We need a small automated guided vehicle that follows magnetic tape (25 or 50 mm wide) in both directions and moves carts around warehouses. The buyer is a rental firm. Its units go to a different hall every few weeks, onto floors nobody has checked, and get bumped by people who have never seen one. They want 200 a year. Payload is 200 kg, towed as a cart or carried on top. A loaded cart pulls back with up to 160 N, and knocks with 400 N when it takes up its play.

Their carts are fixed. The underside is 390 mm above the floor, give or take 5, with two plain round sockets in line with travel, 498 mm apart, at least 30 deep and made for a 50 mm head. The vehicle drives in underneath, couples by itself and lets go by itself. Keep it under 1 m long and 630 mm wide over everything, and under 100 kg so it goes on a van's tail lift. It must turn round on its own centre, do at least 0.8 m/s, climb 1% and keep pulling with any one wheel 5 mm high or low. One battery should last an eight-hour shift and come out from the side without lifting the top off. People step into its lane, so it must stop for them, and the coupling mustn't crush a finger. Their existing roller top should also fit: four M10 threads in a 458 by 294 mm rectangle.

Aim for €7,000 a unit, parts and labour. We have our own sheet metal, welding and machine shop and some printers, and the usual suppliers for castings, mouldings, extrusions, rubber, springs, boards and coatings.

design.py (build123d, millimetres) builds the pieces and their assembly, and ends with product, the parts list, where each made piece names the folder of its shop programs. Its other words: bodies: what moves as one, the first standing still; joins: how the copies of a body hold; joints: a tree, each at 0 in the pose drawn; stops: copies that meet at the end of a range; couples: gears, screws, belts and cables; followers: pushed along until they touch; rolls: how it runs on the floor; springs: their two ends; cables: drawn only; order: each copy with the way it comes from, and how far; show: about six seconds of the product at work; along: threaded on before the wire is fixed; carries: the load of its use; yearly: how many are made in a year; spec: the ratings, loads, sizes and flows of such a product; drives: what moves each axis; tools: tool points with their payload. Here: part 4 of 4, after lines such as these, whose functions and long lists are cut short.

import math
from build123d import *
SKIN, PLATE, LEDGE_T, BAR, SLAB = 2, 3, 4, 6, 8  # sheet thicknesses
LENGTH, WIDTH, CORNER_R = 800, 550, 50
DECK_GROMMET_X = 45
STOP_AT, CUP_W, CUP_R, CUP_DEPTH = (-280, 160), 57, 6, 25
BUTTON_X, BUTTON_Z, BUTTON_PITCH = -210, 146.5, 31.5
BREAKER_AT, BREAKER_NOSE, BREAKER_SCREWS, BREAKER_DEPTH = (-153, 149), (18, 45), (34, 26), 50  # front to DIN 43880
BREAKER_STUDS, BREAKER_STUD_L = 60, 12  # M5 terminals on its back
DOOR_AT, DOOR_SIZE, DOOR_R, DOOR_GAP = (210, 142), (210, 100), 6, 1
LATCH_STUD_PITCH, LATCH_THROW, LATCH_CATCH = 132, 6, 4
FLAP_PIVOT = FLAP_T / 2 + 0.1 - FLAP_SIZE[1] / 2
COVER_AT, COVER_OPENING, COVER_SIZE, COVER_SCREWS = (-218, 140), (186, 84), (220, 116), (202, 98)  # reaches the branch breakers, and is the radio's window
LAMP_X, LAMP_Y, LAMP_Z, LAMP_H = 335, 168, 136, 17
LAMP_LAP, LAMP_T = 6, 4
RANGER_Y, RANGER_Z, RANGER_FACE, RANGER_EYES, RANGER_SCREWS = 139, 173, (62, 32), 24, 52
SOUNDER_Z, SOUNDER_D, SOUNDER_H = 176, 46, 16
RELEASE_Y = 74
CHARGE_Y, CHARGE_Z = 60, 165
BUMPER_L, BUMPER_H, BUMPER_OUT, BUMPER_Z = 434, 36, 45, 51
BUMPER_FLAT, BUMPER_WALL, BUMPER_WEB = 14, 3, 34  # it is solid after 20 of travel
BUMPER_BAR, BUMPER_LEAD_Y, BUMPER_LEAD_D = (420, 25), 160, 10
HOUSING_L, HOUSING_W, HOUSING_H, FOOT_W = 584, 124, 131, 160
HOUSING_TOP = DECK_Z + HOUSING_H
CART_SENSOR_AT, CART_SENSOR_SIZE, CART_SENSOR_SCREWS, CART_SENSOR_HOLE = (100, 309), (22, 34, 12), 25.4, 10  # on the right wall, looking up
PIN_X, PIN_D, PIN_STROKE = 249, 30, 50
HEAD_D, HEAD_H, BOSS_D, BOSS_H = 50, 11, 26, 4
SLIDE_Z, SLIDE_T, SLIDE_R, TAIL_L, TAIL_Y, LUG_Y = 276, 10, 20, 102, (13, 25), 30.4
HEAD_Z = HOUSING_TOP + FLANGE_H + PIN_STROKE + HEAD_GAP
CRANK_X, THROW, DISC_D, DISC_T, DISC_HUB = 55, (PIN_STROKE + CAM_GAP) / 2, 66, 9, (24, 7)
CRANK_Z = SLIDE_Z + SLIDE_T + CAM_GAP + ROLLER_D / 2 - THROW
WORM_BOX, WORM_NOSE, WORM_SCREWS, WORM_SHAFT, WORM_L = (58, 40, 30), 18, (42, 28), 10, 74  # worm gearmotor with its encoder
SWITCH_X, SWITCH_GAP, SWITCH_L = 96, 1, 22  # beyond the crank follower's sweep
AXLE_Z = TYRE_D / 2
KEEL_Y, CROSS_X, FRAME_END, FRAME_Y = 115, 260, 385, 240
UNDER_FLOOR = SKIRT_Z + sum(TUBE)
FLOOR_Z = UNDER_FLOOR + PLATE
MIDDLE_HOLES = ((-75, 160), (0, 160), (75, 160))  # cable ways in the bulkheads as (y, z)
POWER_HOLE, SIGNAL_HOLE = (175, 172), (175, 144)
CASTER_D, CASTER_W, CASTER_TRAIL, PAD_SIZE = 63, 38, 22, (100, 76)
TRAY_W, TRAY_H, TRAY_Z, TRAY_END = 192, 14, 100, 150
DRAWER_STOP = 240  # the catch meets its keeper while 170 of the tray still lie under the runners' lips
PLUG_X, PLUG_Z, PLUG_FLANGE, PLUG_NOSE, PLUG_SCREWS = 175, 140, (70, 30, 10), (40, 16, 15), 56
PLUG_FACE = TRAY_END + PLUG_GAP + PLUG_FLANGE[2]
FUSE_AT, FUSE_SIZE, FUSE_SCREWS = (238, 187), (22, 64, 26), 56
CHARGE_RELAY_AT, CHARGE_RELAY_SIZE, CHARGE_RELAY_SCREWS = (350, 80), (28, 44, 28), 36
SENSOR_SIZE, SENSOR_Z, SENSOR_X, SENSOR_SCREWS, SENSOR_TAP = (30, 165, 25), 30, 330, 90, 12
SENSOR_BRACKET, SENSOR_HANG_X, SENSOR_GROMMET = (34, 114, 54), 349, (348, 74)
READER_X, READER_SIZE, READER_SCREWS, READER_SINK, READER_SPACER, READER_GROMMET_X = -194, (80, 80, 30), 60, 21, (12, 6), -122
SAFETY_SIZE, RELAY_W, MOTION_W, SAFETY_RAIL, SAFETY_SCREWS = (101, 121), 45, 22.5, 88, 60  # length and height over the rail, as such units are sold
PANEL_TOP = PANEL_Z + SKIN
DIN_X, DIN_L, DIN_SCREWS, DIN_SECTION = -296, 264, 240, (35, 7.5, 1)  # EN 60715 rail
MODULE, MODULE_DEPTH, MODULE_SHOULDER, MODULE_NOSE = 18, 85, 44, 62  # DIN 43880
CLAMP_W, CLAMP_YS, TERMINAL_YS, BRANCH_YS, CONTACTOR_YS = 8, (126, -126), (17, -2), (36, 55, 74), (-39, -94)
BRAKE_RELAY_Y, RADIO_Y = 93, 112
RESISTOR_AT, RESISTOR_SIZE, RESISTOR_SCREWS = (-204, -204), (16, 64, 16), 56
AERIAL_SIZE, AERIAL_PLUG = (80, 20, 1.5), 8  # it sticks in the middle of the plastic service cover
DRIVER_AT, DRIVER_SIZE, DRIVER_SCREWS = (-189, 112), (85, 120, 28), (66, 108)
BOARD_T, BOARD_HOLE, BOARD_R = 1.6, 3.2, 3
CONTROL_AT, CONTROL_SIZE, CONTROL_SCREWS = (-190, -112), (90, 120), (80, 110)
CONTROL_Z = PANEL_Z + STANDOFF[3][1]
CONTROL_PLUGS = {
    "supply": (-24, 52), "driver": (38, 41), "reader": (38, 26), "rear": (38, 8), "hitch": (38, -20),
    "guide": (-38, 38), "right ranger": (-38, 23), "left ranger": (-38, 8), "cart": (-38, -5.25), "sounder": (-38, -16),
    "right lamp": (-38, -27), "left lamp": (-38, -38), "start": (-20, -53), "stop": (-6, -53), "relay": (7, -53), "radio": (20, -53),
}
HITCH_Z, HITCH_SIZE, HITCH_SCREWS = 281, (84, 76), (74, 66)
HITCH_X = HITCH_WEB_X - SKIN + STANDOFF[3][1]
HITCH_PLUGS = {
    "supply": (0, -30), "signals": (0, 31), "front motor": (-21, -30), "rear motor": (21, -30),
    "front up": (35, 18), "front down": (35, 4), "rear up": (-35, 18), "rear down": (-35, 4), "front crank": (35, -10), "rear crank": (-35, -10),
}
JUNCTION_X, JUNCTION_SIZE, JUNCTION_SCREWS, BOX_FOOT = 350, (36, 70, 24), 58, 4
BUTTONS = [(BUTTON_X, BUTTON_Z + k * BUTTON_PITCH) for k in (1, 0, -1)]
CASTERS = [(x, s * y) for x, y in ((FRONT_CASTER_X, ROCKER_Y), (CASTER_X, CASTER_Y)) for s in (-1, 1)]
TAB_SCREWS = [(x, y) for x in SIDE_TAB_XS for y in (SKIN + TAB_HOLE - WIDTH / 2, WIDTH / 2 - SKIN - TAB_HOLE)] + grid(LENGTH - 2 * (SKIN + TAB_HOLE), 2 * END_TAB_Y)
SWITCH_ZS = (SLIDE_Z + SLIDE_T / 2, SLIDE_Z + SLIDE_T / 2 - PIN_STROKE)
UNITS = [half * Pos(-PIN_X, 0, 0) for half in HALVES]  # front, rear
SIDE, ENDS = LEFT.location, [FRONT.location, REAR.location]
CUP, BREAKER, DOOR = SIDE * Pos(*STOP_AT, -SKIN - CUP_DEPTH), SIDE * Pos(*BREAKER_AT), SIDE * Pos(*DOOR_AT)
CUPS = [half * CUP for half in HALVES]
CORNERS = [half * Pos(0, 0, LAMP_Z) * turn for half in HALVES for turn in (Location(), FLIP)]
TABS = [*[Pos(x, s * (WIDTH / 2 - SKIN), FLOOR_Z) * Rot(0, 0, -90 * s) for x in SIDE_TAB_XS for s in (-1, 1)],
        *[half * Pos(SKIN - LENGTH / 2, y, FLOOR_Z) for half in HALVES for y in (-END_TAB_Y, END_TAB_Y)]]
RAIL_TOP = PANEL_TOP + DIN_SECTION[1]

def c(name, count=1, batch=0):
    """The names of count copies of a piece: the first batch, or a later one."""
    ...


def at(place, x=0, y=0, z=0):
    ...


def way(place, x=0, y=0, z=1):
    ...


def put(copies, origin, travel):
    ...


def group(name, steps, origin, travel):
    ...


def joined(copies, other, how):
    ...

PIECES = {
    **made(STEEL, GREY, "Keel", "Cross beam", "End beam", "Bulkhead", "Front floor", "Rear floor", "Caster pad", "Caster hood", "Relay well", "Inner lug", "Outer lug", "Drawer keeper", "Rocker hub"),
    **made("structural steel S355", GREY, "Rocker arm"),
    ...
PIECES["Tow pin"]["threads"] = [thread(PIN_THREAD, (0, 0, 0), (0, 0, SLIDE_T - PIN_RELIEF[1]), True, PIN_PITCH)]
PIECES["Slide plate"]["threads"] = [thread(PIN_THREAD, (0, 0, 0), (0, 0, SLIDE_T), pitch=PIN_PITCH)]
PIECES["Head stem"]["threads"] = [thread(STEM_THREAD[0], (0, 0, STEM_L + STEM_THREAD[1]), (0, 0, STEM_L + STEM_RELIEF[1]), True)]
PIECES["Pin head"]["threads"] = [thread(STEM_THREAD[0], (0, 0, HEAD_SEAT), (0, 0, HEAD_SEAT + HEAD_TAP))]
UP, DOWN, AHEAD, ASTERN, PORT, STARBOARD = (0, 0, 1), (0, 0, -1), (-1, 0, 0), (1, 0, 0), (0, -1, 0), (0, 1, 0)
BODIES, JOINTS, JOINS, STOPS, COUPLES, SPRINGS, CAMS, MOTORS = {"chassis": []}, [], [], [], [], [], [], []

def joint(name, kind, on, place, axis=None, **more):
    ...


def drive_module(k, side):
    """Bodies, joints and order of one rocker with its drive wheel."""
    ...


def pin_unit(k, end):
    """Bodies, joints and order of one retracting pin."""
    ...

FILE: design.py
def skirt_end(k, end):
    """Joins and order of the rangers, the bumper and the lamps at one end of the skirt."""
    out, inward, skirt, bumper = way(ENDS[k]), way(ENDS[k], z=-1), f"{end.capitalize()} skirt-1", f"Bumper-{k + 1}"
    sideways = way(ENDS[k], 1, 0, 0)
    caps, lamps, lenses = c("Bumper cap", 2, k), c("Corner lamp", 2, 1 - k), c("Lamp lens", 2, 1 - k)
    JOINS.append([f"Lead bush-{k + 1}", f"Bumper bar-{k + 1}", "snap"])
    JOINS.extend([*joined(c("Ranger nut", 4, k), skirt, "press"), *joined([*caps, f"Bumper switch-{k + 1}"], bumper, "glue"), *joined(lamps, skirt, "glue"), *[[a, b, "glue"] for a, b in zip(lenses, lamps)]])
    return [
        put(c("Ranger nut", 4, k), inward, 30), put(c("Ultrasonic ranger", 2, k) + c("Ranger transducer", 4, k), out, 30), put(c("Ranger screw", 4, k), out, 20),
        *[put([lamp_], way(corner, -0.7, -0.7, 0), 15) for lamp_, corner in zip(lamps, CORNERS[2 - 2 * k:])], put(lenses, out, 80),
        *group(f"{end} bumper", [{"put": [bumper]}, put(c("Bumper bar", 1, k), sideways, BUMPER_L), put(c("Bumper switch", 1, k), sideways, BUMPER_L),
                                 put(caps[:1], way(ENDS[k], -1, 0, 0), 20), put(caps[1:], sideways, 20), put(c("Bumper spacer", 4, k), inward, 10)], out, 20),
        put(c("Bumper screw", 4, k) + c("Lead bush", 1, k), inward, 30)]


for k in range(4):
    BODIES[f"caster fork {k + 1}"], BODIES[f"caster wheel {k + 1}"] = c("Caster fork", 1, k), c("Caster wheel", 1, k)
    joint(f"caster swivel {k + 1}", "hinge", ("left rocker", "right rocker", "chassis", "chassis")[k], Pos(*CASTERS[k], UNDER_FLOOR - 10), moves=f"caster fork {k + 1}")
    joint(f"caster wheel {k + 1}", "hinge", f"caster fork {k + 1}", Pos(CASTERS[k][0] + CASTER_TRAIL, CASTERS[k][1], CASTER_D / 2), STARBOARD)

BODIES["drawer"] = ["Battery tray-1", "Battery door-1", "Door handle-1", "Battery-1", "Drawer catch-1", "Catch buffer-1", *c("Catch screw", 2), *c("Handle stud", 2), *c("Handle nut", 2), *c("Battery screw", 4)]
BODIES["flap"], BODIES["latch"] = ["Handle flap-1"], ["Latch bolt-1"]
joint("drawer", "slide", "chassis", Pos(DOOR_AT[0], 0, TRAY_Z), PORT, range=[0, DRAWER_STOP], after={"flap": 90}, holds_by=["Latch bolt-1", "Rear skirt-1"])
joint("flap", "hinge", "drawer", DOOR * Pos(0, FLAP_PIVOT), AHEAD, range=[0, 90], holds_by=["Handle flap-1", "Door handle-1"])  # shut by the unit's own spring
joint("latch", "slide", "drawer", DOOR * Pos(0, DOOR_SIZE[1] / 2 - 16, -5.5), UP, range=[-LATCH_THROW, 0], holds_by=["Latch bolt-1", "Door handle-1"])  # held up by the unit's own spring
CAMS.append({"joint": "latch", "between": ["Latch bolt-1", "Handle flap-1"], "toward": 1})
for k, end in enumerate(("front", "rear")):
    BODIES[f"{end} stop button"] = c("Emergency stop button", 1, k)
    joint(f"{end} stop button", "slide", "chassis", CUPS[k], range=[-4, 0], holds_by=c("Emergency stop button", 1, k) + c("Emergency stop", 1, k))
STOPS += [{"joint": "drawer", "at": 0, "between": ["Battery-1", "Drawer buffer-1"]}, {"joint": "drawer", "at": DRAWER_STOP, "between": ["Catch buffer-1", "Drawer keeper-1"]}]

FLOORS, DIN_DEVICES = ["Front floor-1", "Rear floor-1"], [*c("End clamp", 2), *c("Terminal block", 2), *c("Branch breaker", 3), *c("Contactor", 2), "Brake release relay-1", "Radio module-1"]
SAFETY_DEVICES = ["Safety relay-1", "Speed monitor-1", *c("Safety rail clamp", 2)]
SKIRTS = ["Front skirt-1", "Rear skirt-1"]
JOINS += [  # MIG fillets or stitches, but for the two weld studs; the ledges are welded from below, and outer seams are dressed flush
    *[[beam, keel_, "weld"] for beam in c("Cross beam") + c("End beam", 2) + c("Bulkhead", 2) for keel_ in c("Keel", 2)],
    *[[part, FLOORS[k], "weld"] for k in (0, 1) for part in c("End beam", 1, k) + c("Bulkhead", 1, k)],
    *joined([*c("Caster hood", 2), "Relay well-1"], FLOORS[0], "weld"), *joined(["Cross beam-1", "Drawer keeper-1", *c("Caster pad", 2, 1)], FLOORS[1], "weld"),
    *[[lug, part, "weld"] for lug in c("Inner lug", 2) + c("Outer lug", 2) for part in ("Bulkhead-1", FLOORS[0])],
    [*SKIRTS, "weld"], *[[part, half, "weld"] for part in c("Arch liner", 2) + c("Side ledge", 2) for half in SKIRTS],
    *[[f"End ledge-{k + 1}", SKIRTS[k], "weld"] for k in (0, 1)], *[[f"Skirt tab-{n + 1}", SKIRTS[place.position.X > 0], "weld"] for n, place in enumerate(TABS)],
    *[[*pair, "weld"] for parts in ((c("Stop cup", 2), SKIRTS), (c("Stop plate", 2), c("Stop cup", 2)), (c("Arch back", 2), c("Arch liner", 2))) for pair in zip(*parts)],
    *joined(c("Housing end", 2), "Housing-1", "weld"),
    *joined(["Battery tray-1", *c("Handle stud", 2)], "Battery door-1", "weld"),
    *[[nut, f"Bulkhead-{k + 1}", "press"] for k in (0, 1) for nut in c("Beam nut", 4, k)],
    *[[f"Skirt nut-{n + 1}", FLOORS[x > 0], "press"] for n, (x, _) in enumerate(TAB_SCREWS)],
    *joined(c("Reader nut", 4) + c("Safety rail nut", 2), "Relay well-1", "press"), *joined(c("Panel standoff", 6), FLOORS[0], "press"), *joined(c("Plug bracket nut", 2), FLOORS[1], "press"),
    *joined(c("Control panel nut", 6) + c("Control standoff", 4), "Control panel-1", "press"), *joined(c("Hitch bracket nut", 4) + c("Hitch standoff", 4), "Hitch bracket-1", "press"),
    *joined(c("Cover nut", 4), SKIRTS[0], "press"), *joined(c("Cart sensor nut", 2), "Housing-1", "press"),
    *[[nut, f"Sensor bracket-{k + 1}", "press"] for k in (0, 1) for nut in c("Sensor bracket nut", 2, k)],
    *joined(DIN_DEVICES, "DIN rail-1", "snap"), *joined(SAFETY_DEVICES, "Safety rail-1", "snap"),
    ["Catch buffer-1", "Drawer catch-1", "glue"], ["Drawer buffer-1", "Plug bracket-1", "glue"], ["Aerial-1", "Service cover-1", "glue"],
]

ORDER = [
    {"put": c("Keel", 2)}, put(c("Cross beam") + c("End beam", 2), UP, 40), put(c("Bulkhead", 2), UP, 80),
    *group("front floor", [{"put": FLOORS[:1]}, put(c("Caster hood", 2), UP, 20), put(["Relay well-1"], DOWN, 20)], (-0.5, 0, 1), 200),
    put(FLOORS[1:], ASTERN, 300), put(c("Caster pad", 2, 1) + ["Drawer keeper-1"], UP, 30), put(c("Inner lug", 2) + c("Outer lug", 2), DOWN, 70),
    # One jig drills the welded frame for pivots, posts and beam nuts.
    put(c("Beam nut", 8) + c("Skirt nut", 8) + c("Plug bracket nut", 2), DOWN, 20), put(c("Panel standoff", 6) + c("Safety rail nut", 2), DOWN, 80), put(c("Reader nut", 4), UP, 40),
    put(c("Wall grommet", 5), AHEAD, 20), put(c("Wall grommet", 7)[5:], ASTERN, 20), put(c("Floor grommet", 3), DOWN, 20),
    *[step for k, inward in enumerate((ASTERN, AHEAD)) for step in group(f"guide sensor {k + 1}", [
        {"put": c("Sensor bracket", 1, k)}, put(c("Sensor bracket nut", 2, k), DOWN, 60), put(c("Guide sensor", 1, k), DOWN, 40), put(c("Guide sensor screw", 2, k), inward, 20)], DOWN, 70)],
    put(c("Sensor bracket screw", 4), UP, 20),
    put(c("Reader spacer", 4), DOWN, 70), put(["Tag reader-1"], DOWN, 50), put(c("Reader screw", 4), DOWN, 80),
    {"put": ["Battery runner-1"], "path": [[40, 0, 0], [0, 0, 120]]}, put(["Battery runner-2"], UP, 120), put(c("Runner screw", 8), DOWN, 80),
    put(c("Post", 4), UP, 130), put(c("Post screw with thread lock", 4), DOWN, 90),
    *group("battery plug", [{"put": ["Plug bracket-1"]}, put(["Battery plug-1", "Drawer buffer-1"], PORT, 30), put(c("Plug screw", 2), STARBOARD, 50)], UP, 120), put(c("Plug bracket screw", 2), UP, 120),
    put(["Junction box-1", "Main fuse-1", "Charge relay-1", "Precharge resistor-1"], UP, 120),
    put(c("Junction box screw", 2) + c("Fuse holder screw", 2) + c("Charge relay screw", 2) + c("Resistor screw", 2), UP, 120),
    *drive_module(0, "left"), *drive_module(1, "right"),
    *[put(c("Caster plate", 1, k) + c("Caster fork", 1, k) + c("Caster wheel", 1, k), DOWN, 90) for k in range(4)], put(c("Caster screw", 16), DOWN, 100),
    *group("control panel", [
        {"put": ["Control panel-1"]}, put(c("Control panel nut", 6) + c("Control standoff", 4), DOWN, 20),
        put(["DIN rail-1"], UP, 20), put(c("DIN rail screw", 2), UP, 20), put(DIN_DEVICES, UP, 20),
        put(["Motor controller-1"], UP, 80), put(c("Motor controller screw", 4), UP, 80), put(["Control board-1"], UP, 80), put(c("Control board screw", 4), UP, 80)], UP, 120),
    put(c("Panel screw", 6), UP, 120), put(["Safety rail-1"], UP, 130), put(c("Safety rail screw", 2), UP, 130), *[put([name], UP, 130) for name in SAFETY_DEVICES],
    *group("skirt", [
        {"put": SKIRTS[:1]}, put(SKIRTS[1:], ASTERN, 30),
        *[step for k, inward in enumerate((STARBOARD, PORT)) for step in [
            *group(f"wheel box {k + 1}", [{"put": c("Arch liner", 1, k)}, put(c("Arch back", 1, k), inward, 20)], DOWN, 180),
            *group(f"stop cup {k + 1}", [{"put": c("Stop cup", 1, k)}, put(c("Stop plate", 1, k), inward, 20)], UP, 90)]],
        put(c("Skirt tab", 8), DOWN, 80), put(c("Side ledge", 2) + c("End ledge", 2), UP, 20),
        put(c("Cover nut", 4), PORT, 20), put(["Emergency stop-1", "Emergency stop button-1"], PORT, 80), put(["Stop nut-1"], STARBOARD, 50),
        put(["Emergency stop-2", "Emergency stop button-2"], STARBOARD, 80), put(["Stop nut-2"], PORT, 50),
        *[put([name, f"Button cap-{k + 1}"], PORT, 50) for k, name in enumerate(("Start button-1", "Halt button-1", "Reset button-1"))], put(c("Button nut", 3), STARBOARD, 50),
        put(["Main breaker-1", "Main breaker toggle-1"], STARBOARD, 30), put(c("Breaker spacer", 4), STARBOARD, 60), put(c("Breaker screw", 4), PORT, 20),
        put(["Breaker plate-1"], STARBOARD, 20), put(c("Breaker plate screw", 4), STARBOARD, 20),
        put(["Sounder-1", "Release button-1"], AHEAD, 40), put(["Panel nut-1", "Release button nut-1"], ASTERN, 40), put(["Charge socket-1"], ASTERN, 40), put(["Panel nut-2"], AHEAD, 40),
        *skirt_end(0, "front"), *skirt_end(1, "rear")], UP, 200),
    put(c("Skirt screw", 8), UP, 130),
    *group("catch", [{"put": ["Drawer catch-1"]}, put(["Catch buffer-1"], DOWN, 20)], UP, 120),  # laid in behind its keeper; its screws draw it up to the tray
    put(c("Seat washer", 2), UP, 80), put(c("Rocker spring", 2), UP, 80), put(c("Spring retainer", 2), UP, 50),  # the springs stand slack under the top beams until their screws go in
    put(c("Top beam", 2) + c("Housing rail", 2), UP, 30), put(c("Beam screw", 8), UP, 30), put(c("Preload screw with thread lock", 2), UP, 45),
    *group("service cover", [{"put": ["Service cover-1"]}, put(["Aerial-1"], PORT, 20)], STARBOARD, 20), put(c("Cover screw", 4), STARBOARD, 20),
    *group("drawer", [
        {"put": ["Battery tray-1"]}, put(["Battery door-1"], PORT, 20), put(c("Handle stud", 2), STARBOARD, 20),
        put(["Door handle-1", "Handle flap-1", "Latch bolt-1"], STARBOARD, 30), put(c("Handle nut", 2), STARBOARD, 30), put(["Battery-1"], UP, 110), put(c("Battery screw", 4), DOWN, 20)], PORT, 440),
    put(c("Catch screw", 2), DOWN, 100),
    *group("deck", [{"put": ["Deck-1"]}, put(["Deck grommet-1"], UP, 20)], UP, 20), put(c("Deck screw", 14) + c("Deck bolt with thread lock", 4) + c("Post plug", 4), UP, 25),
    *group("hitch", [
        {"put": ["Housing-1"]}, put(["Housing end-1"], AHEAD, 20), put(["Housing end-2"], ASTERN, 20),
        put(c("Cart sensor nut", 2), PORT, 20), put(["Cart sensor-1"], STARBOARD, 20), put(c("Cart sensor screw", 2), STARBOARD, 25),
        *group("hitch board", [{"put": ["Hitch bracket-1"]}, put(c("Hitch bracket nut", 4), DOWN, 110), put(c("Hitch standoff", 4), AHEAD, 70),
                               put(["Hitch board-1"], ASTERN, 20), put(c("Hitch board screw", 4), ASTERN, 20)], DOWN, 140),
        put(c("Hitch bracket screw with thread lock", 4), UP, 20), *pin_unit(0, "front"), *pin_unit(1, "rear")], UP, 30),
    put(c("Housing screw", 12), UP, 150),
]


def cable(d, colour, *corners, start="chassis"):
    """A cable along the corners, which are rounded to over three diameters. Its first run lies on the body start."""
    points = [Vector(p) for p in corners]
    legs = [b - a for a, b in zip(points, points[1:])]
    through = [[start, points[0], legs[0]]]
    for k, (a, b) in enumerate(zip(legs, legs[1:])):
        room = min(a.length * (0.9 if k == 0 else 0.48), b.length * (0.9 if k == len(legs) - 2 else 0.48))
        cut = min(3.5 * d * math.tan(math.radians(a.get_angle(b)) / 2) + 1, room)
        through += [[start if k == 0 else "chassis", points[k + 1] - a.normalized() * cut, a], ["chassis", points[k + 1] + b.normalized() * cut, b]]
    through.append(["chassis", points[-1], legs[-1]])
    return {"d": d, "finish": f"{colour} rubber", "through": [[body, [round(v, 1) for v in p], [round(v, 3) for v in w.normalized()]] for body, p, w in through]}


def over(point, z):
    """The way down to a terminal from the height z."""
    return [(*point[:2], z), point]


def link(d, colour, a, b, z):
    return cable(d, colour, *over(a, z)[::-1], *over(b, z))


def fuse(x, y):
    return FUSE_AT[0] + x, FUSE_AT[1] + y, FLOOR_Z + FUSE_SIZE[2]


def charge_relay(x, y):
    return CHARGE_RELAY_AT[0] + x, CHARGE_RELAY_AT[1] + y, FLOOR_Z + CHARGE_RELAY_SIZE[2]


def feed(y, row=0):
    return DIN_X + 33 + 5 * row, y, RAIL_TOP + MODULE_SHOULDER


def load(y, row=0):
    return DIN_X - 33 - 5 * row, y, RAIL_TOP + MODULE_SHOULDER

def control(name, shift=0):
    return CONTROL_AT[0] + CONTROL_PLUGS[name][0] + shift, CONTROL_AT[1] + CONTROL_PLUGS[name][1], CONTROL_Z + BOARD_T


def hitch(name, shift=0):
    return HITCH_X + BOARD_T, HITCH_PLUGS[name][0] + shift, HITCH_Z + HITCH_PLUGS[name][1]


def before(point, x):
    """The way in to a plug of the hitch board from x."""
    return [(x, *point[1:]), point]


def driver(x, y):
    return DRIVER_AT[0] + x, DRIVER_AT[1] + y, PANEL_TOP + DRIVER_SIZE[2]


def junction(x, y):
    return JUNCTION_X + x, y, FLOOR_Z + JUNCTION_SIZE[2]


def along(hole, dy, x0, x1, dz=0):
    """A straight run through the bulkheads' holes."""
    return [(x, hole[0] + dy, hole[1] + dz) for x in (x0, x1)]


def safety(end, y, z, run=14):
    """The way in to a terminal at the front (-1) or the back (1) of the safety relay and its speed monitor."""
    return [(READER_X + end * (SAFETY_SIZE[0] / 2 + reach), y, z) for reach in (run, 0)]


def across(d, colour, a, b, z):
    """A link from one side of the safety relay to the other, round its front."""
    side = math.copysign(40, a[1])
    return cable(d, colour, *over(a, z)[::-1], (LANE_X - d, side, z), (LANE_X - d, -side, z), *over(b, z))


def pole(k, name):
    """Where a pole of the first or the second contactor lies along the rail."""
    return CONTACTOR_YS[k] + {"drives": 19, "pins": 6, "brakes": -6, "mirror": -19}[name]


PLUS_Y, MINUS_Y = TERMINAL_YS
PLUG_BACK, BREAKER_BACK, INSIDE = PLUG_FACE + 14, SKIN + BREAKER_DEPTH + BREAKER_STUD_L - WIDTH / 2, LENGTH / 2 - SKIN
BUTTON_BACK, STOP_BACK, RIBBON_X, LAMP_BACK = 36 - WIDTH / 2, WIDTH / 2 - SKIN - CUP_DEPTH - 38, LENGTH / 2 + BUMPER_WEB, INSIDE - LAMP_T
MOTOR_END = PIN_X - CRANK_X - (WORM_BOX[0] - WORM_NOSE) - WORM_L
AERIAL_PLUG_Z = RAIL_TOP + MODULE_NOSE - AERIAL_PLUG
SWITCH_BACK, LEAD_RISE_X, LANE_X = TAIL_Y[1] + SWITCH_GAP + SWITCH_L, FRAME_END + 5.5, READER_X - SAFETY_SIZE[0] / 2
LEAD_Z = BUMPER_Z - 1.5  # a bumper's lead lies low in its bush, and rises clear of the frame's edge
HITCH_HOLE, ENCODER_HOLE, MOTOR_HOLE = MIDDLE_HOLES

# Rails
#   24 V battery, 25 A: battery, blind plug, 40 A fuse beside it against dead shorts, 4 mm2 wires, main breaker, terminal blocks.
#   Charging, 10 A: socket, charge relay, the holder's 15 A fuse. The charger's pilot contact closes the relay, so the socket is dead without it.
#   24 V drives, 20 A: first branch breaker, the first poles of both contactors, motor controller; 2 x 8 A rated, 2 x 20 A for a second.
#     The precharge resistor bridges the second contactor's pole. The first contactor closes on it with 1.2 A, and the second 0.5 s later, on charged capacitors.
#   24 V pins, 6 A: second branch breaker, the contactors' second poles, hitch board; 2 x 1 A rated, limited to 2 x 1.15 A.
#     Its plug has three ways with the middle one empty, and the motors' have two, so a swapped lead closes no circuit.
#   24 V logic, 4 A: third branch breaker, safety relay with its speed monitor, and control board, which makes 3.3 V (0.5 A).
# Loads and inputs
#   Wheel motors with their Hall sensors: the motor controller's two channels, one cable each, with a loop for the rocker.
#   Encoders: straight to the speed monitor, which loops them through to the motor controller. A broken line, or one that is silent while the brakes are lifted, is a stop.
#   Brakes, 2 x 0.4 A: the motor controller's brake output, through the third poles of both contactors and the release relay's break contacts. Either contactor alone drops them.
#     Both contacts of the release button are inputs of the safety relay. Only if they close together after the vehicle has come to rest, with both contactors proved open,
#     does a safety output pull the release relay and feed the brakes through it, up to 0.3 m/s and for 30 s. A stuck contact or a welded release relay feeds nothing.
#     A flat battery is first changed or put on charge. The pins can be pushed down by hand.
#   Pin motors: the hitch board's two bridges. Pin switches and crank encoders: its six inputs, passed on by the signal cable. Cart sensor: an input of the control board.
#     A crank is homed on the lower switch and counted to top centre. A cart is coupled if both upper switches are made and the cart sensor sees its underside.
#     The vehicle takes the pull off a pin before it lowers it. A head that comes down on a finger stays there with 21 N at most, and lifts off it by hand.
#   Both emergency stops, bumper switches, the rangers' stop outputs, the charge relay's break contact and reset button: the safety relay. One of its outputs goes to each contactor,
#     one to the motor controller's safe torque off. The mirror contacts in series are its feedback loop: with a welded contactor it does not reset.
#     Above 0.06 m/s the leading rangers must see 1 m clear. From 0.92 m/s, with 0.15 s of delay, it stops in 0.35 m carrying 200 kg (0.5 m at a friction of 0.3) and in 0.7 m towing them.
#     Only below that speed, for docking, are they muted. A stop by the bumper then takes 13 mm of its 20: 1 to the switch, 9 in those 0.15 s, and 3 of braking.
#   Guide sensors, rangers, tag reader, battery, radio and motor controller: the control board's CAN plugs, at the rear through the junction box. Jobs and routes come by radio.
#   Lamps and sounder: the control board's low-side outputs. Start and halt buttons and the safety relay's state: its 24 V inputs. There is no fan.
# Wires of 3 and 4.4 on the rail are single cores; the other cables hold all the leads of their device. The hitch cables have a loop under the deck, so the housing lifts to unplug them.
# Cable ties gather the runs into looms and hold them on both sides of each grommet; they and the crimped terminals are not drawn
CABLES = [
    # Battery, charging and main breaker
    cable(4.4, "red", (PLUG_X + 10, PLUG_BACK, PLUG_Z), (PLUG_X + 10, 194, PLUG_Z), *over(fuse(0, 0), PLUG_Z)),
    cable(4.4, "black", (PLUG_X - 10, PLUG_BACK, PLUG_Z), (PLUG_X - 10, 195, PLUG_Z), (PLUG_X - 10, 195, POWER_HOLE[1]), *along(POWER_HOLE, -3, 125, -215), (-250, 130, 172), (-250, 40, 172), *over(feed(MINUS_Y + 5), 172)),
    cable(6, "orange", (LENGTH / 2 - 22, CHARGE_Y, CHARGE_Z), (354, CHARGE_Y, CHARGE_Z), charge_relay(6, -8)),
    cable(6, "orange", *over(charge_relay(6, 8), CHARGE_Z)[::-1], (352, 178, CHARGE_Z), *over(fuse(4, -16), CHARGE_Z)),
    link(3, "yellow", charge_relay(-10, -8), junction(-12, 5), 132),
    cable(4, "purple", (PLUG_X, PLUG_BACK, PLUG_Z - 5), (PLUG_X, 234, PLUG_Z - 5), (374, 234, 128), (374, 40, 128), *over(junction(12, 16), 128)),
    cable(3, "black", *over(fuse(-6, -16), 128)[::-1], (205, 206, 128), (PLUG_X, 206, PLUG_Z), (PLUG_X, PLUG_BACK, PLUG_Z)),
    cable(4.4, "red", *over(fuse(0, 16), POWER_HOLE[1])[::-1], (155, 208, POWER_HOLE[1]), *along(POWER_HOLE, 3, 125, -290), (-352, 125, 181), (-352, -180, 181),
          (BREAKER_AT[0], -180, BREAKER_AT[1] + BREAKER_STUDS / 2), (BREAKER_AT[0], BREAKER_BACK, BREAKER_AT[1] + BREAKER_STUDS / 2)),
    cable(4.4, "red", (BREAKER_AT[0], BREAKER_BACK, BREAKER_AT[1] - BREAKER_STUDS / 2), (BREAKER_AT[0], -190, BREAKER_AT[1] - BREAKER_STUDS / 2), (-250, -150, 167), (-250, -25, 167), *over(feed(PLUS_Y), 167)),
    # Branches, contactors and precharge
    link(4.4, "red", load(PLUS_Y), feed(BRANCH_YS[0]), 180), link(3, "red", load(PLUS_Y - 5), feed(BRANCH_YS[1]), 185), link(3, "red", load(PLUS_Y + 5), feed(BRANCH_YS[2]), 189),
    link(4.4, "red", load(BRANCH_YS[0]), feed(pole(0, "drives")), 180), link(3, "red", load(BRANCH_YS[1]), feed(pole(0, "pins")), 185),
    *[link(d, colour, load(pole(0, name)), load(pole(1, name)), z) for d, colour, name, z in ((4.4, "red", "drives", 167), (3, "red", "pins", 172), (3, "brown", "brakes", 176), (3, "blue", "mirror", 163))],
    across(4.4, "red", feed(pole(1, "drives")), driver(-32, -40), 178), link(4.4, "black", load(MINUS_Y), driver(-32, -26), 184),
    *[cable(3, "red", *over(source, 176)[::-1], (x, -170, 176), *over((RESISTOR_AT[0] + dx, RESISTOR_AT[1], FLOOR_Z + RESISTOR_SIZE[2]), 140))
      for source, x, dx in ((load(pole(1, "drives"), 1), -260, -18), (feed(pole(1, "drives"), 1), -220, 18))],
    *[cable(3, colour, *over(source, 188)[::-1], (-262, -55, 188), *along(HITCH_HOLE, dy, -150, 60, 4.2),
            (90, dy - 55, 170), (DECK_GROMMET_X - 3, dy - 35, 175 + dy), (DECK_GROMMET_X - 3, dy, 185), *before(hitch("supply", 2 * dy), DECK_GROMMET_X - 3))
      for colour, source, dy in (("red", feed(pole(1, "pins")), -2), ("black", load(MINUS_Y + 5), 2))],
    cable(3, "red", *over(load(BRANCH_YS[2]), 180)[::-1], (-262, -45, 180), *over(control("supply", 2), 160)), cable(3, "black", *over(feed(MINUS_Y - 5), 166)[::-1], (-250, -48, 166), *over(control("supply", -2), 155)),
    # Safety relay: supply, contactor coils, feedback, safe torque off and state
    cable(3, "red", *over(load(BRANCH_YS[2] - 5), 184)[::-1], *safety(-1, 8, 184)), cable(3, "black", *over(load(MINUS_Y - 5), 176)[::-1], *safety(-1, 8, 176)),
    *[cable(4, "blue", *over(load(y, 1), 180)[::-1], *safety(-1, -14 - 5 * k, 180, 24)) for k, y in enumerate(CONTACTOR_YS)],
    *[cable(3, "blue", *over(feed(pole(k, "mirror")), 174)[::-1], *safety(-1, -25 - 5 * k, 174)) for k in (0, 1)],
    cable(4, "blue", *over(driver(31, -44), 180)[::-1], (-122, 45, 180), *safety(1, 6, 180, 22)),
    cable(4, "grey", *over(control("relay"), 176)[::-1], (-122, -60, 176), *safety(1, -28, 176, 22)),
    # Its inputs
    cable(4, "yellow", (STOP_AT[0], -STOP_BACK, STOP_AT[1]), (STOP_AT[0], -165, STOP_AT[1]), (STOP_AT[0], -120, 191), *safety(-1, -31, 191, 30)),
    cable(4, "yellow", (-STOP_AT[0], STOP_BACK, STOP_AT[1]), (-STOP_AT[0], 190, STOP_AT[1]), (200, 190, 170), (150, 178, 150), *along(SIGNAL_HOLE, 3, 122, -122, 4), (-128, 178, 172), (-160, 150, 186), (-120, 60, 186), *safety(1, -2, 186, 24)),
    cable(4, "yellow", (BUTTON_X, BUTTON_BACK, BUTTONS[2][1]), (BUTTON_X, -215, BUTTONS[2][1]), (-268, -140, 186), *safety(-1, -26, 186, 24)),
    cable(4, "yellow", (-RIBBON_X, BUMPER_LEAD_Y, LEAD_Z), (-LEAD_RISE_X, BUMPER_LEAD_Y, LEAD_Z), (-LEAD_RISE_X, BUMPER_LEAD_Y, 145), (-360, 100, 160), (-345, -4, 186), *safety(-1, -4, 186, 40)),
    cable(4, "yellow", (RIBBON_X, -BUMPER_LEAD_Y, LEAD_Z), (LEAD_RISE_X, -BUMPER_LEAD_Y, LEAD_Z), (LEAD_RISE_X, -BUMPER_LEAD_Y, 120), (362, -90, 140), *over(junction(12, -16), 140)),
    *[cable(3, "yellow", (14 - LENGTH / 2, s * RANGER_Y, RANGER_Z + 6), (-366, s * RANGER_Y, RANGER_Z + 6), *safety(-1, 9 * s - 11, 191, 100)) for s in (-1, 1)],
    cable(4, "grey", (28 - LENGTH / 2, RELEASE_Y, RANGER_Z), (-352, RELEASE_Y, RANGER_Z), *safety(-1, -11, 191, 80)),
    cable(5, "yellow", *over(junction(0, 16), 134)[::-1], (360, 222, 134), (165, 222, 140), *along(SIGNAL_HOLE, 3, 125, -215, -3.5), (-290, 130, 191), *safety(-1, 4, 191, 40)),
    *[cable(4, "green", (0, s * 13.5, AXLE_Z + 23), (0, s * 13.5, 176), *along(ENCODER_HOLE, 3 * s, -72, -114), *safety(1, RELAY_W / 2 + 4 * s - 6, ENCODER_HOLE[1], 12), start=f"{side} rocker") for s, side in ((-1, "left"), (1, "right"))],
    cable(4, "green", *over(driver(20, -44), 170)[::-1], (-124, 60, 170), *safety(1, RELAY_W / 2, 170, 20)),
    # Wheel motors and brakes
    cable(3, "brown", *over(driver(-32, 10), 182)[::-1], (LANE_X - 3, 40, 182), *over(feed(pole(0, "brakes")), 182)),
    across(3, "brown", feed(pole(1, "brakes")), feed(BRAKE_RELAY_Y - 4), 170), link(3, "brown", driver(-32, 20), feed(BRAKE_RELAY_Y + 4), 166),
    cable(4, "blue", *over(load(BRAKE_RELAY_Y), 182)[::-1], *safety(-1, -2, 180, 30)),
    *[cable(d, colour, (0, s * y, AXLE_Z + r), (0, s * y, top), *along(MOTOR_HOLE, dy * s, -62, x, dz), *over(end, MOTOR_HOLE[1] + dz + rise), start=f"{side} rocker")
      for s, side in ((-1, "left"), (1, "right"))
      for d, colour, y, r, top, x, dy, dz, end, rise in ((6, "orange", 51.5, 38, 176, -130, 3.2, 2, driver(22, 12 * s - 12), 0), (4, "brown", 32, 28, 160, -172, 2.3, -4, feed(BRAKE_RELAY_Y + 4 * s, 1), 16))],
    # Control board
    cable(4, "purple", *over(feed(RADIO_Y), 191)[::-1], (-275, -45, 191), *over(control("radio"), 191)),
    cable(2, "black", (DIN_X, RADIO_Y + MODULE / 2 + AERIAL_PLUG, AERIAL_PLUG_Z), (DIN_X, 160, AERIAL_PLUG_Z), (-230, 205, 130), (-160, 215, 112), (COVER_AT[0], 245, COVER_AT[1]),
          (COVER_AT[0], WIDTH / 2 - AERIAL_SIZE[2], COVER_AT[1])),  # its slack lets the cover be laid aside
    cable(7, "purple", *over(junction(-12, 16), 150)[::-1], (350, 110, 150), (350, 212, 140), (165, 212, 142), *along(SIGNAL_HOLE, -3, 122, -175), (-175, 110, 150), (-124, 55, 142), (-124, -50, 142), *over(control("rear"), 150)),
    cable(4, "purple", *over(driver(31, -30), 150)[::-1], (-134, 42, 150), (-134, -42, 150), *over(control("driver"), 150)),
    cable(6, "grey", *over(control("hitch"), 157)[::-1], *along(HITCH_HOLE, 1, -140, 88, -3), (88, 45, 157), (DECK_GROMMET_X + 3, 45, 157), (DECK_GROMMET_X + 3, 0, 175), *before(hitch("signals"), DECK_GROMMET_X + 3)),
    cable(3, "grey", *over(control("cart"), 159)[::-1], *along(HITCH_HOLE, -5, -140, 75, -1), (75, 35, 165), (DECK_GROMMET_X, 35, 165), (DECK_GROMMET_X, 5, 180), (DECK_GROMMET_X, 5, 225),
          (CART_SENSOR_AT[0], 42, 250), (CART_SENSOR_AT[0], 42, CART_SENSOR_AT[1]), (CART_SENSOR_AT[0], HOUSING_W / 2 - 2 * SKIN, CART_SENSOR_AT[1])),
    cable(4, "purple", (-SENSOR_GROMMET[0], SENSOR_GROMMET[1], SENSOR_Z + SENSOR_SIZE[2]), (-SENSOR_GROMMET[0], SENSOR_GROMMET[1], 192), (-275, -55, 192), *over(control("guide"), 192)),
    cable(4, "purple", (SENSOR_GROMMET[0], -SENSOR_GROMMET[1], SENSOR_Z + SENSOR_SIZE[2]), (SENSOR_GROMMET[0], -SENSOR_GROMMET[1], 135), *over(junction(-12, -16), 135)),
    cable(4, "purple", (READER_X + READER_SIZE[0] / 2, 0, SENSOR_Z + 15), (READER_GROMMET_X, 0, SENSOR_Z + 15), (READER_GROMMET_X, 0, 130), *over(control("reader"), 130)),
    *[cable(4, "purple", (14 - LENGTH / 2, s * RANGER_Y, RANGER_Z), (-362, s * RANGER_Y, RANGER_Z), (-335, s * 110, 190), *over(control(f"{side} ranger"), 190)) for s, side in ((-1, "left"), (1, "right"))],
    *[cable(4, "purple", (LENGTH / 2 - 14, s * RANGER_Y, RANGER_Z), (362, s * RANGER_Y, RANGER_Z), *over(junction(12, 5 * s), RANGER_Z)) for s in (-1, 1)],
    *[cable(4, "white", (-LAMP_BACK, s * 178, LAMP_Z), (-366, s * 178, LAMP_Z), (-340, s * 120, 193), *over(control(f"{side} lamp"), 193)) for s, side in ((-1, "left"), (1, "right"))],
    *[cable(4, "white", (LAMP_BACK, s * 178, LAMP_Z), (370, s * 178, LAMP_Z), *over(junction(0, 5 * s), 156)) for s in (-1, 1)],
    cable(4, "grey", (24 - LENGTH / 2, 0, SOUNDER_Z), (-358, 0, SOUNDER_Z), (-335, -15, 192), *over(control("sounder"), 192)),
    *[cable(4, "grey", (BUTTON_X, BUTTON_BACK, z), (BUTTON_X, -205, z), *over(control(name), z)) for name, (_, z) in zip(("start", "stop"), BUTTONS)],
    # Pin units
    cable(4, "black", (-MOTOR_END, -20, CRANK_Z), (-62, -20, CRANK_Z), (-35, -20, 220), (28, -21, 220), *before(hitch("front motor"), 28)),
    cable(4, "black", (MOTOR_END, 20, CRANK_Z), (66, 20, CRANK_Z), *before(hitch("rear motor"), 36)),
    cable(3, "grey", (-MOTOR_END, -12, CRANK_Z), (-66, -12, CRANK_Z), (-30, 52, 262), (22, 52, 262), *before(hitch("front crank"), 22)),
    cable(3, "grey", (MOTOR_END, 12, CRANK_Z), (66, 12, CRANK_Z), *before(hitch("rear crank"), 28)),
    *[cable(3, "grey", (SWITCH_X - PIN_X, SWITCH_BACK, z), (SWITCH_X - PIN_X, 58, z), (28, 58, hitch(name)[2]), *before(hitch(name), 28)) for name, z in zip(("front up", "front down"), SWITCH_ZS)],
    *[cable(3, "grey", (PIN_X - SWITCH_X, -SWITCH_BACK, z), (PIN_X - SWITCH_X, -58, z), (70, -58, hitch(name)[2]), *before(hitch(name), 32)) for name, z in zip(("rear up", "rear down"), SWITCH_ZS)],
]

product = {
    "name": "Magnetic guided transport AGV, 200 kg",
    "yearly": 200,
    "pieces": PIECES,
    "bodies": BODIES,
    "joins": JOINS,
    "joints": JOINTS,
    "stops": STOPS,
    "couples": COUPLES,
    "followers": CAMS,
    "springs": SPRINGS,
    "drives": MOTORS,
    "rolls": {"along": list(AHEAD), "wheels": [["left wheel", "Tyre-1"], ["right wheel", "Tyre-2"], *[[f"caster wheel {n}", f"Caster wheel-{n}"] for n in (1, 2, 3, 4)]]},
    "tools": [{"on": "Housing-1", "at": [0, 0, HOUSING_TOP], "payload_kg": 200}],  # carried, it loads frame and wheels most; towed, it asks most of the tyres' grip
    "carries": [{"on": ["Housing-1"], "newtons": 1962}],
    "cables": CABLES,
    "order": ORDER,
    "show": [
        {"move": {"front crank": 180, "rear crank": 180}, "seconds": 1.5},
        {"move": {"roll": 600}, "seconds": 1.5},
        {"move": {"front crank": 360, "rear crank": 360}, "seconds": 1.5},
        {"move": {"roll": 0}, "seconds": 1.5},
    ],
    "spec": {
        "size": [LENGTH + 2 * BUMPER_OUT, WIDTH, HEAD_Z + HEAD_H + BOSS_H],
        "grams": 80000,
        "volts": 24, "watts": 120, "run_hours": 8,  # mean draw over a shift, an estimate
        "loads": [{"on": f"Tow pin-{k + 1}", "newtons": 400, "way": list(ASTERN), "at": at(UNITS[k], z=HEAD_Z - 2)} for k in (0, 1)],  # the knock of a cart that takes up its play; towing it asks 120 to 160 N
        "work": [{"drive": f"{end} crank", "by": "motor", "out": f"{end} pin", "travel": PIN_STROKE, "rated": 3000} for end in ("front", "rear")],
    },
}
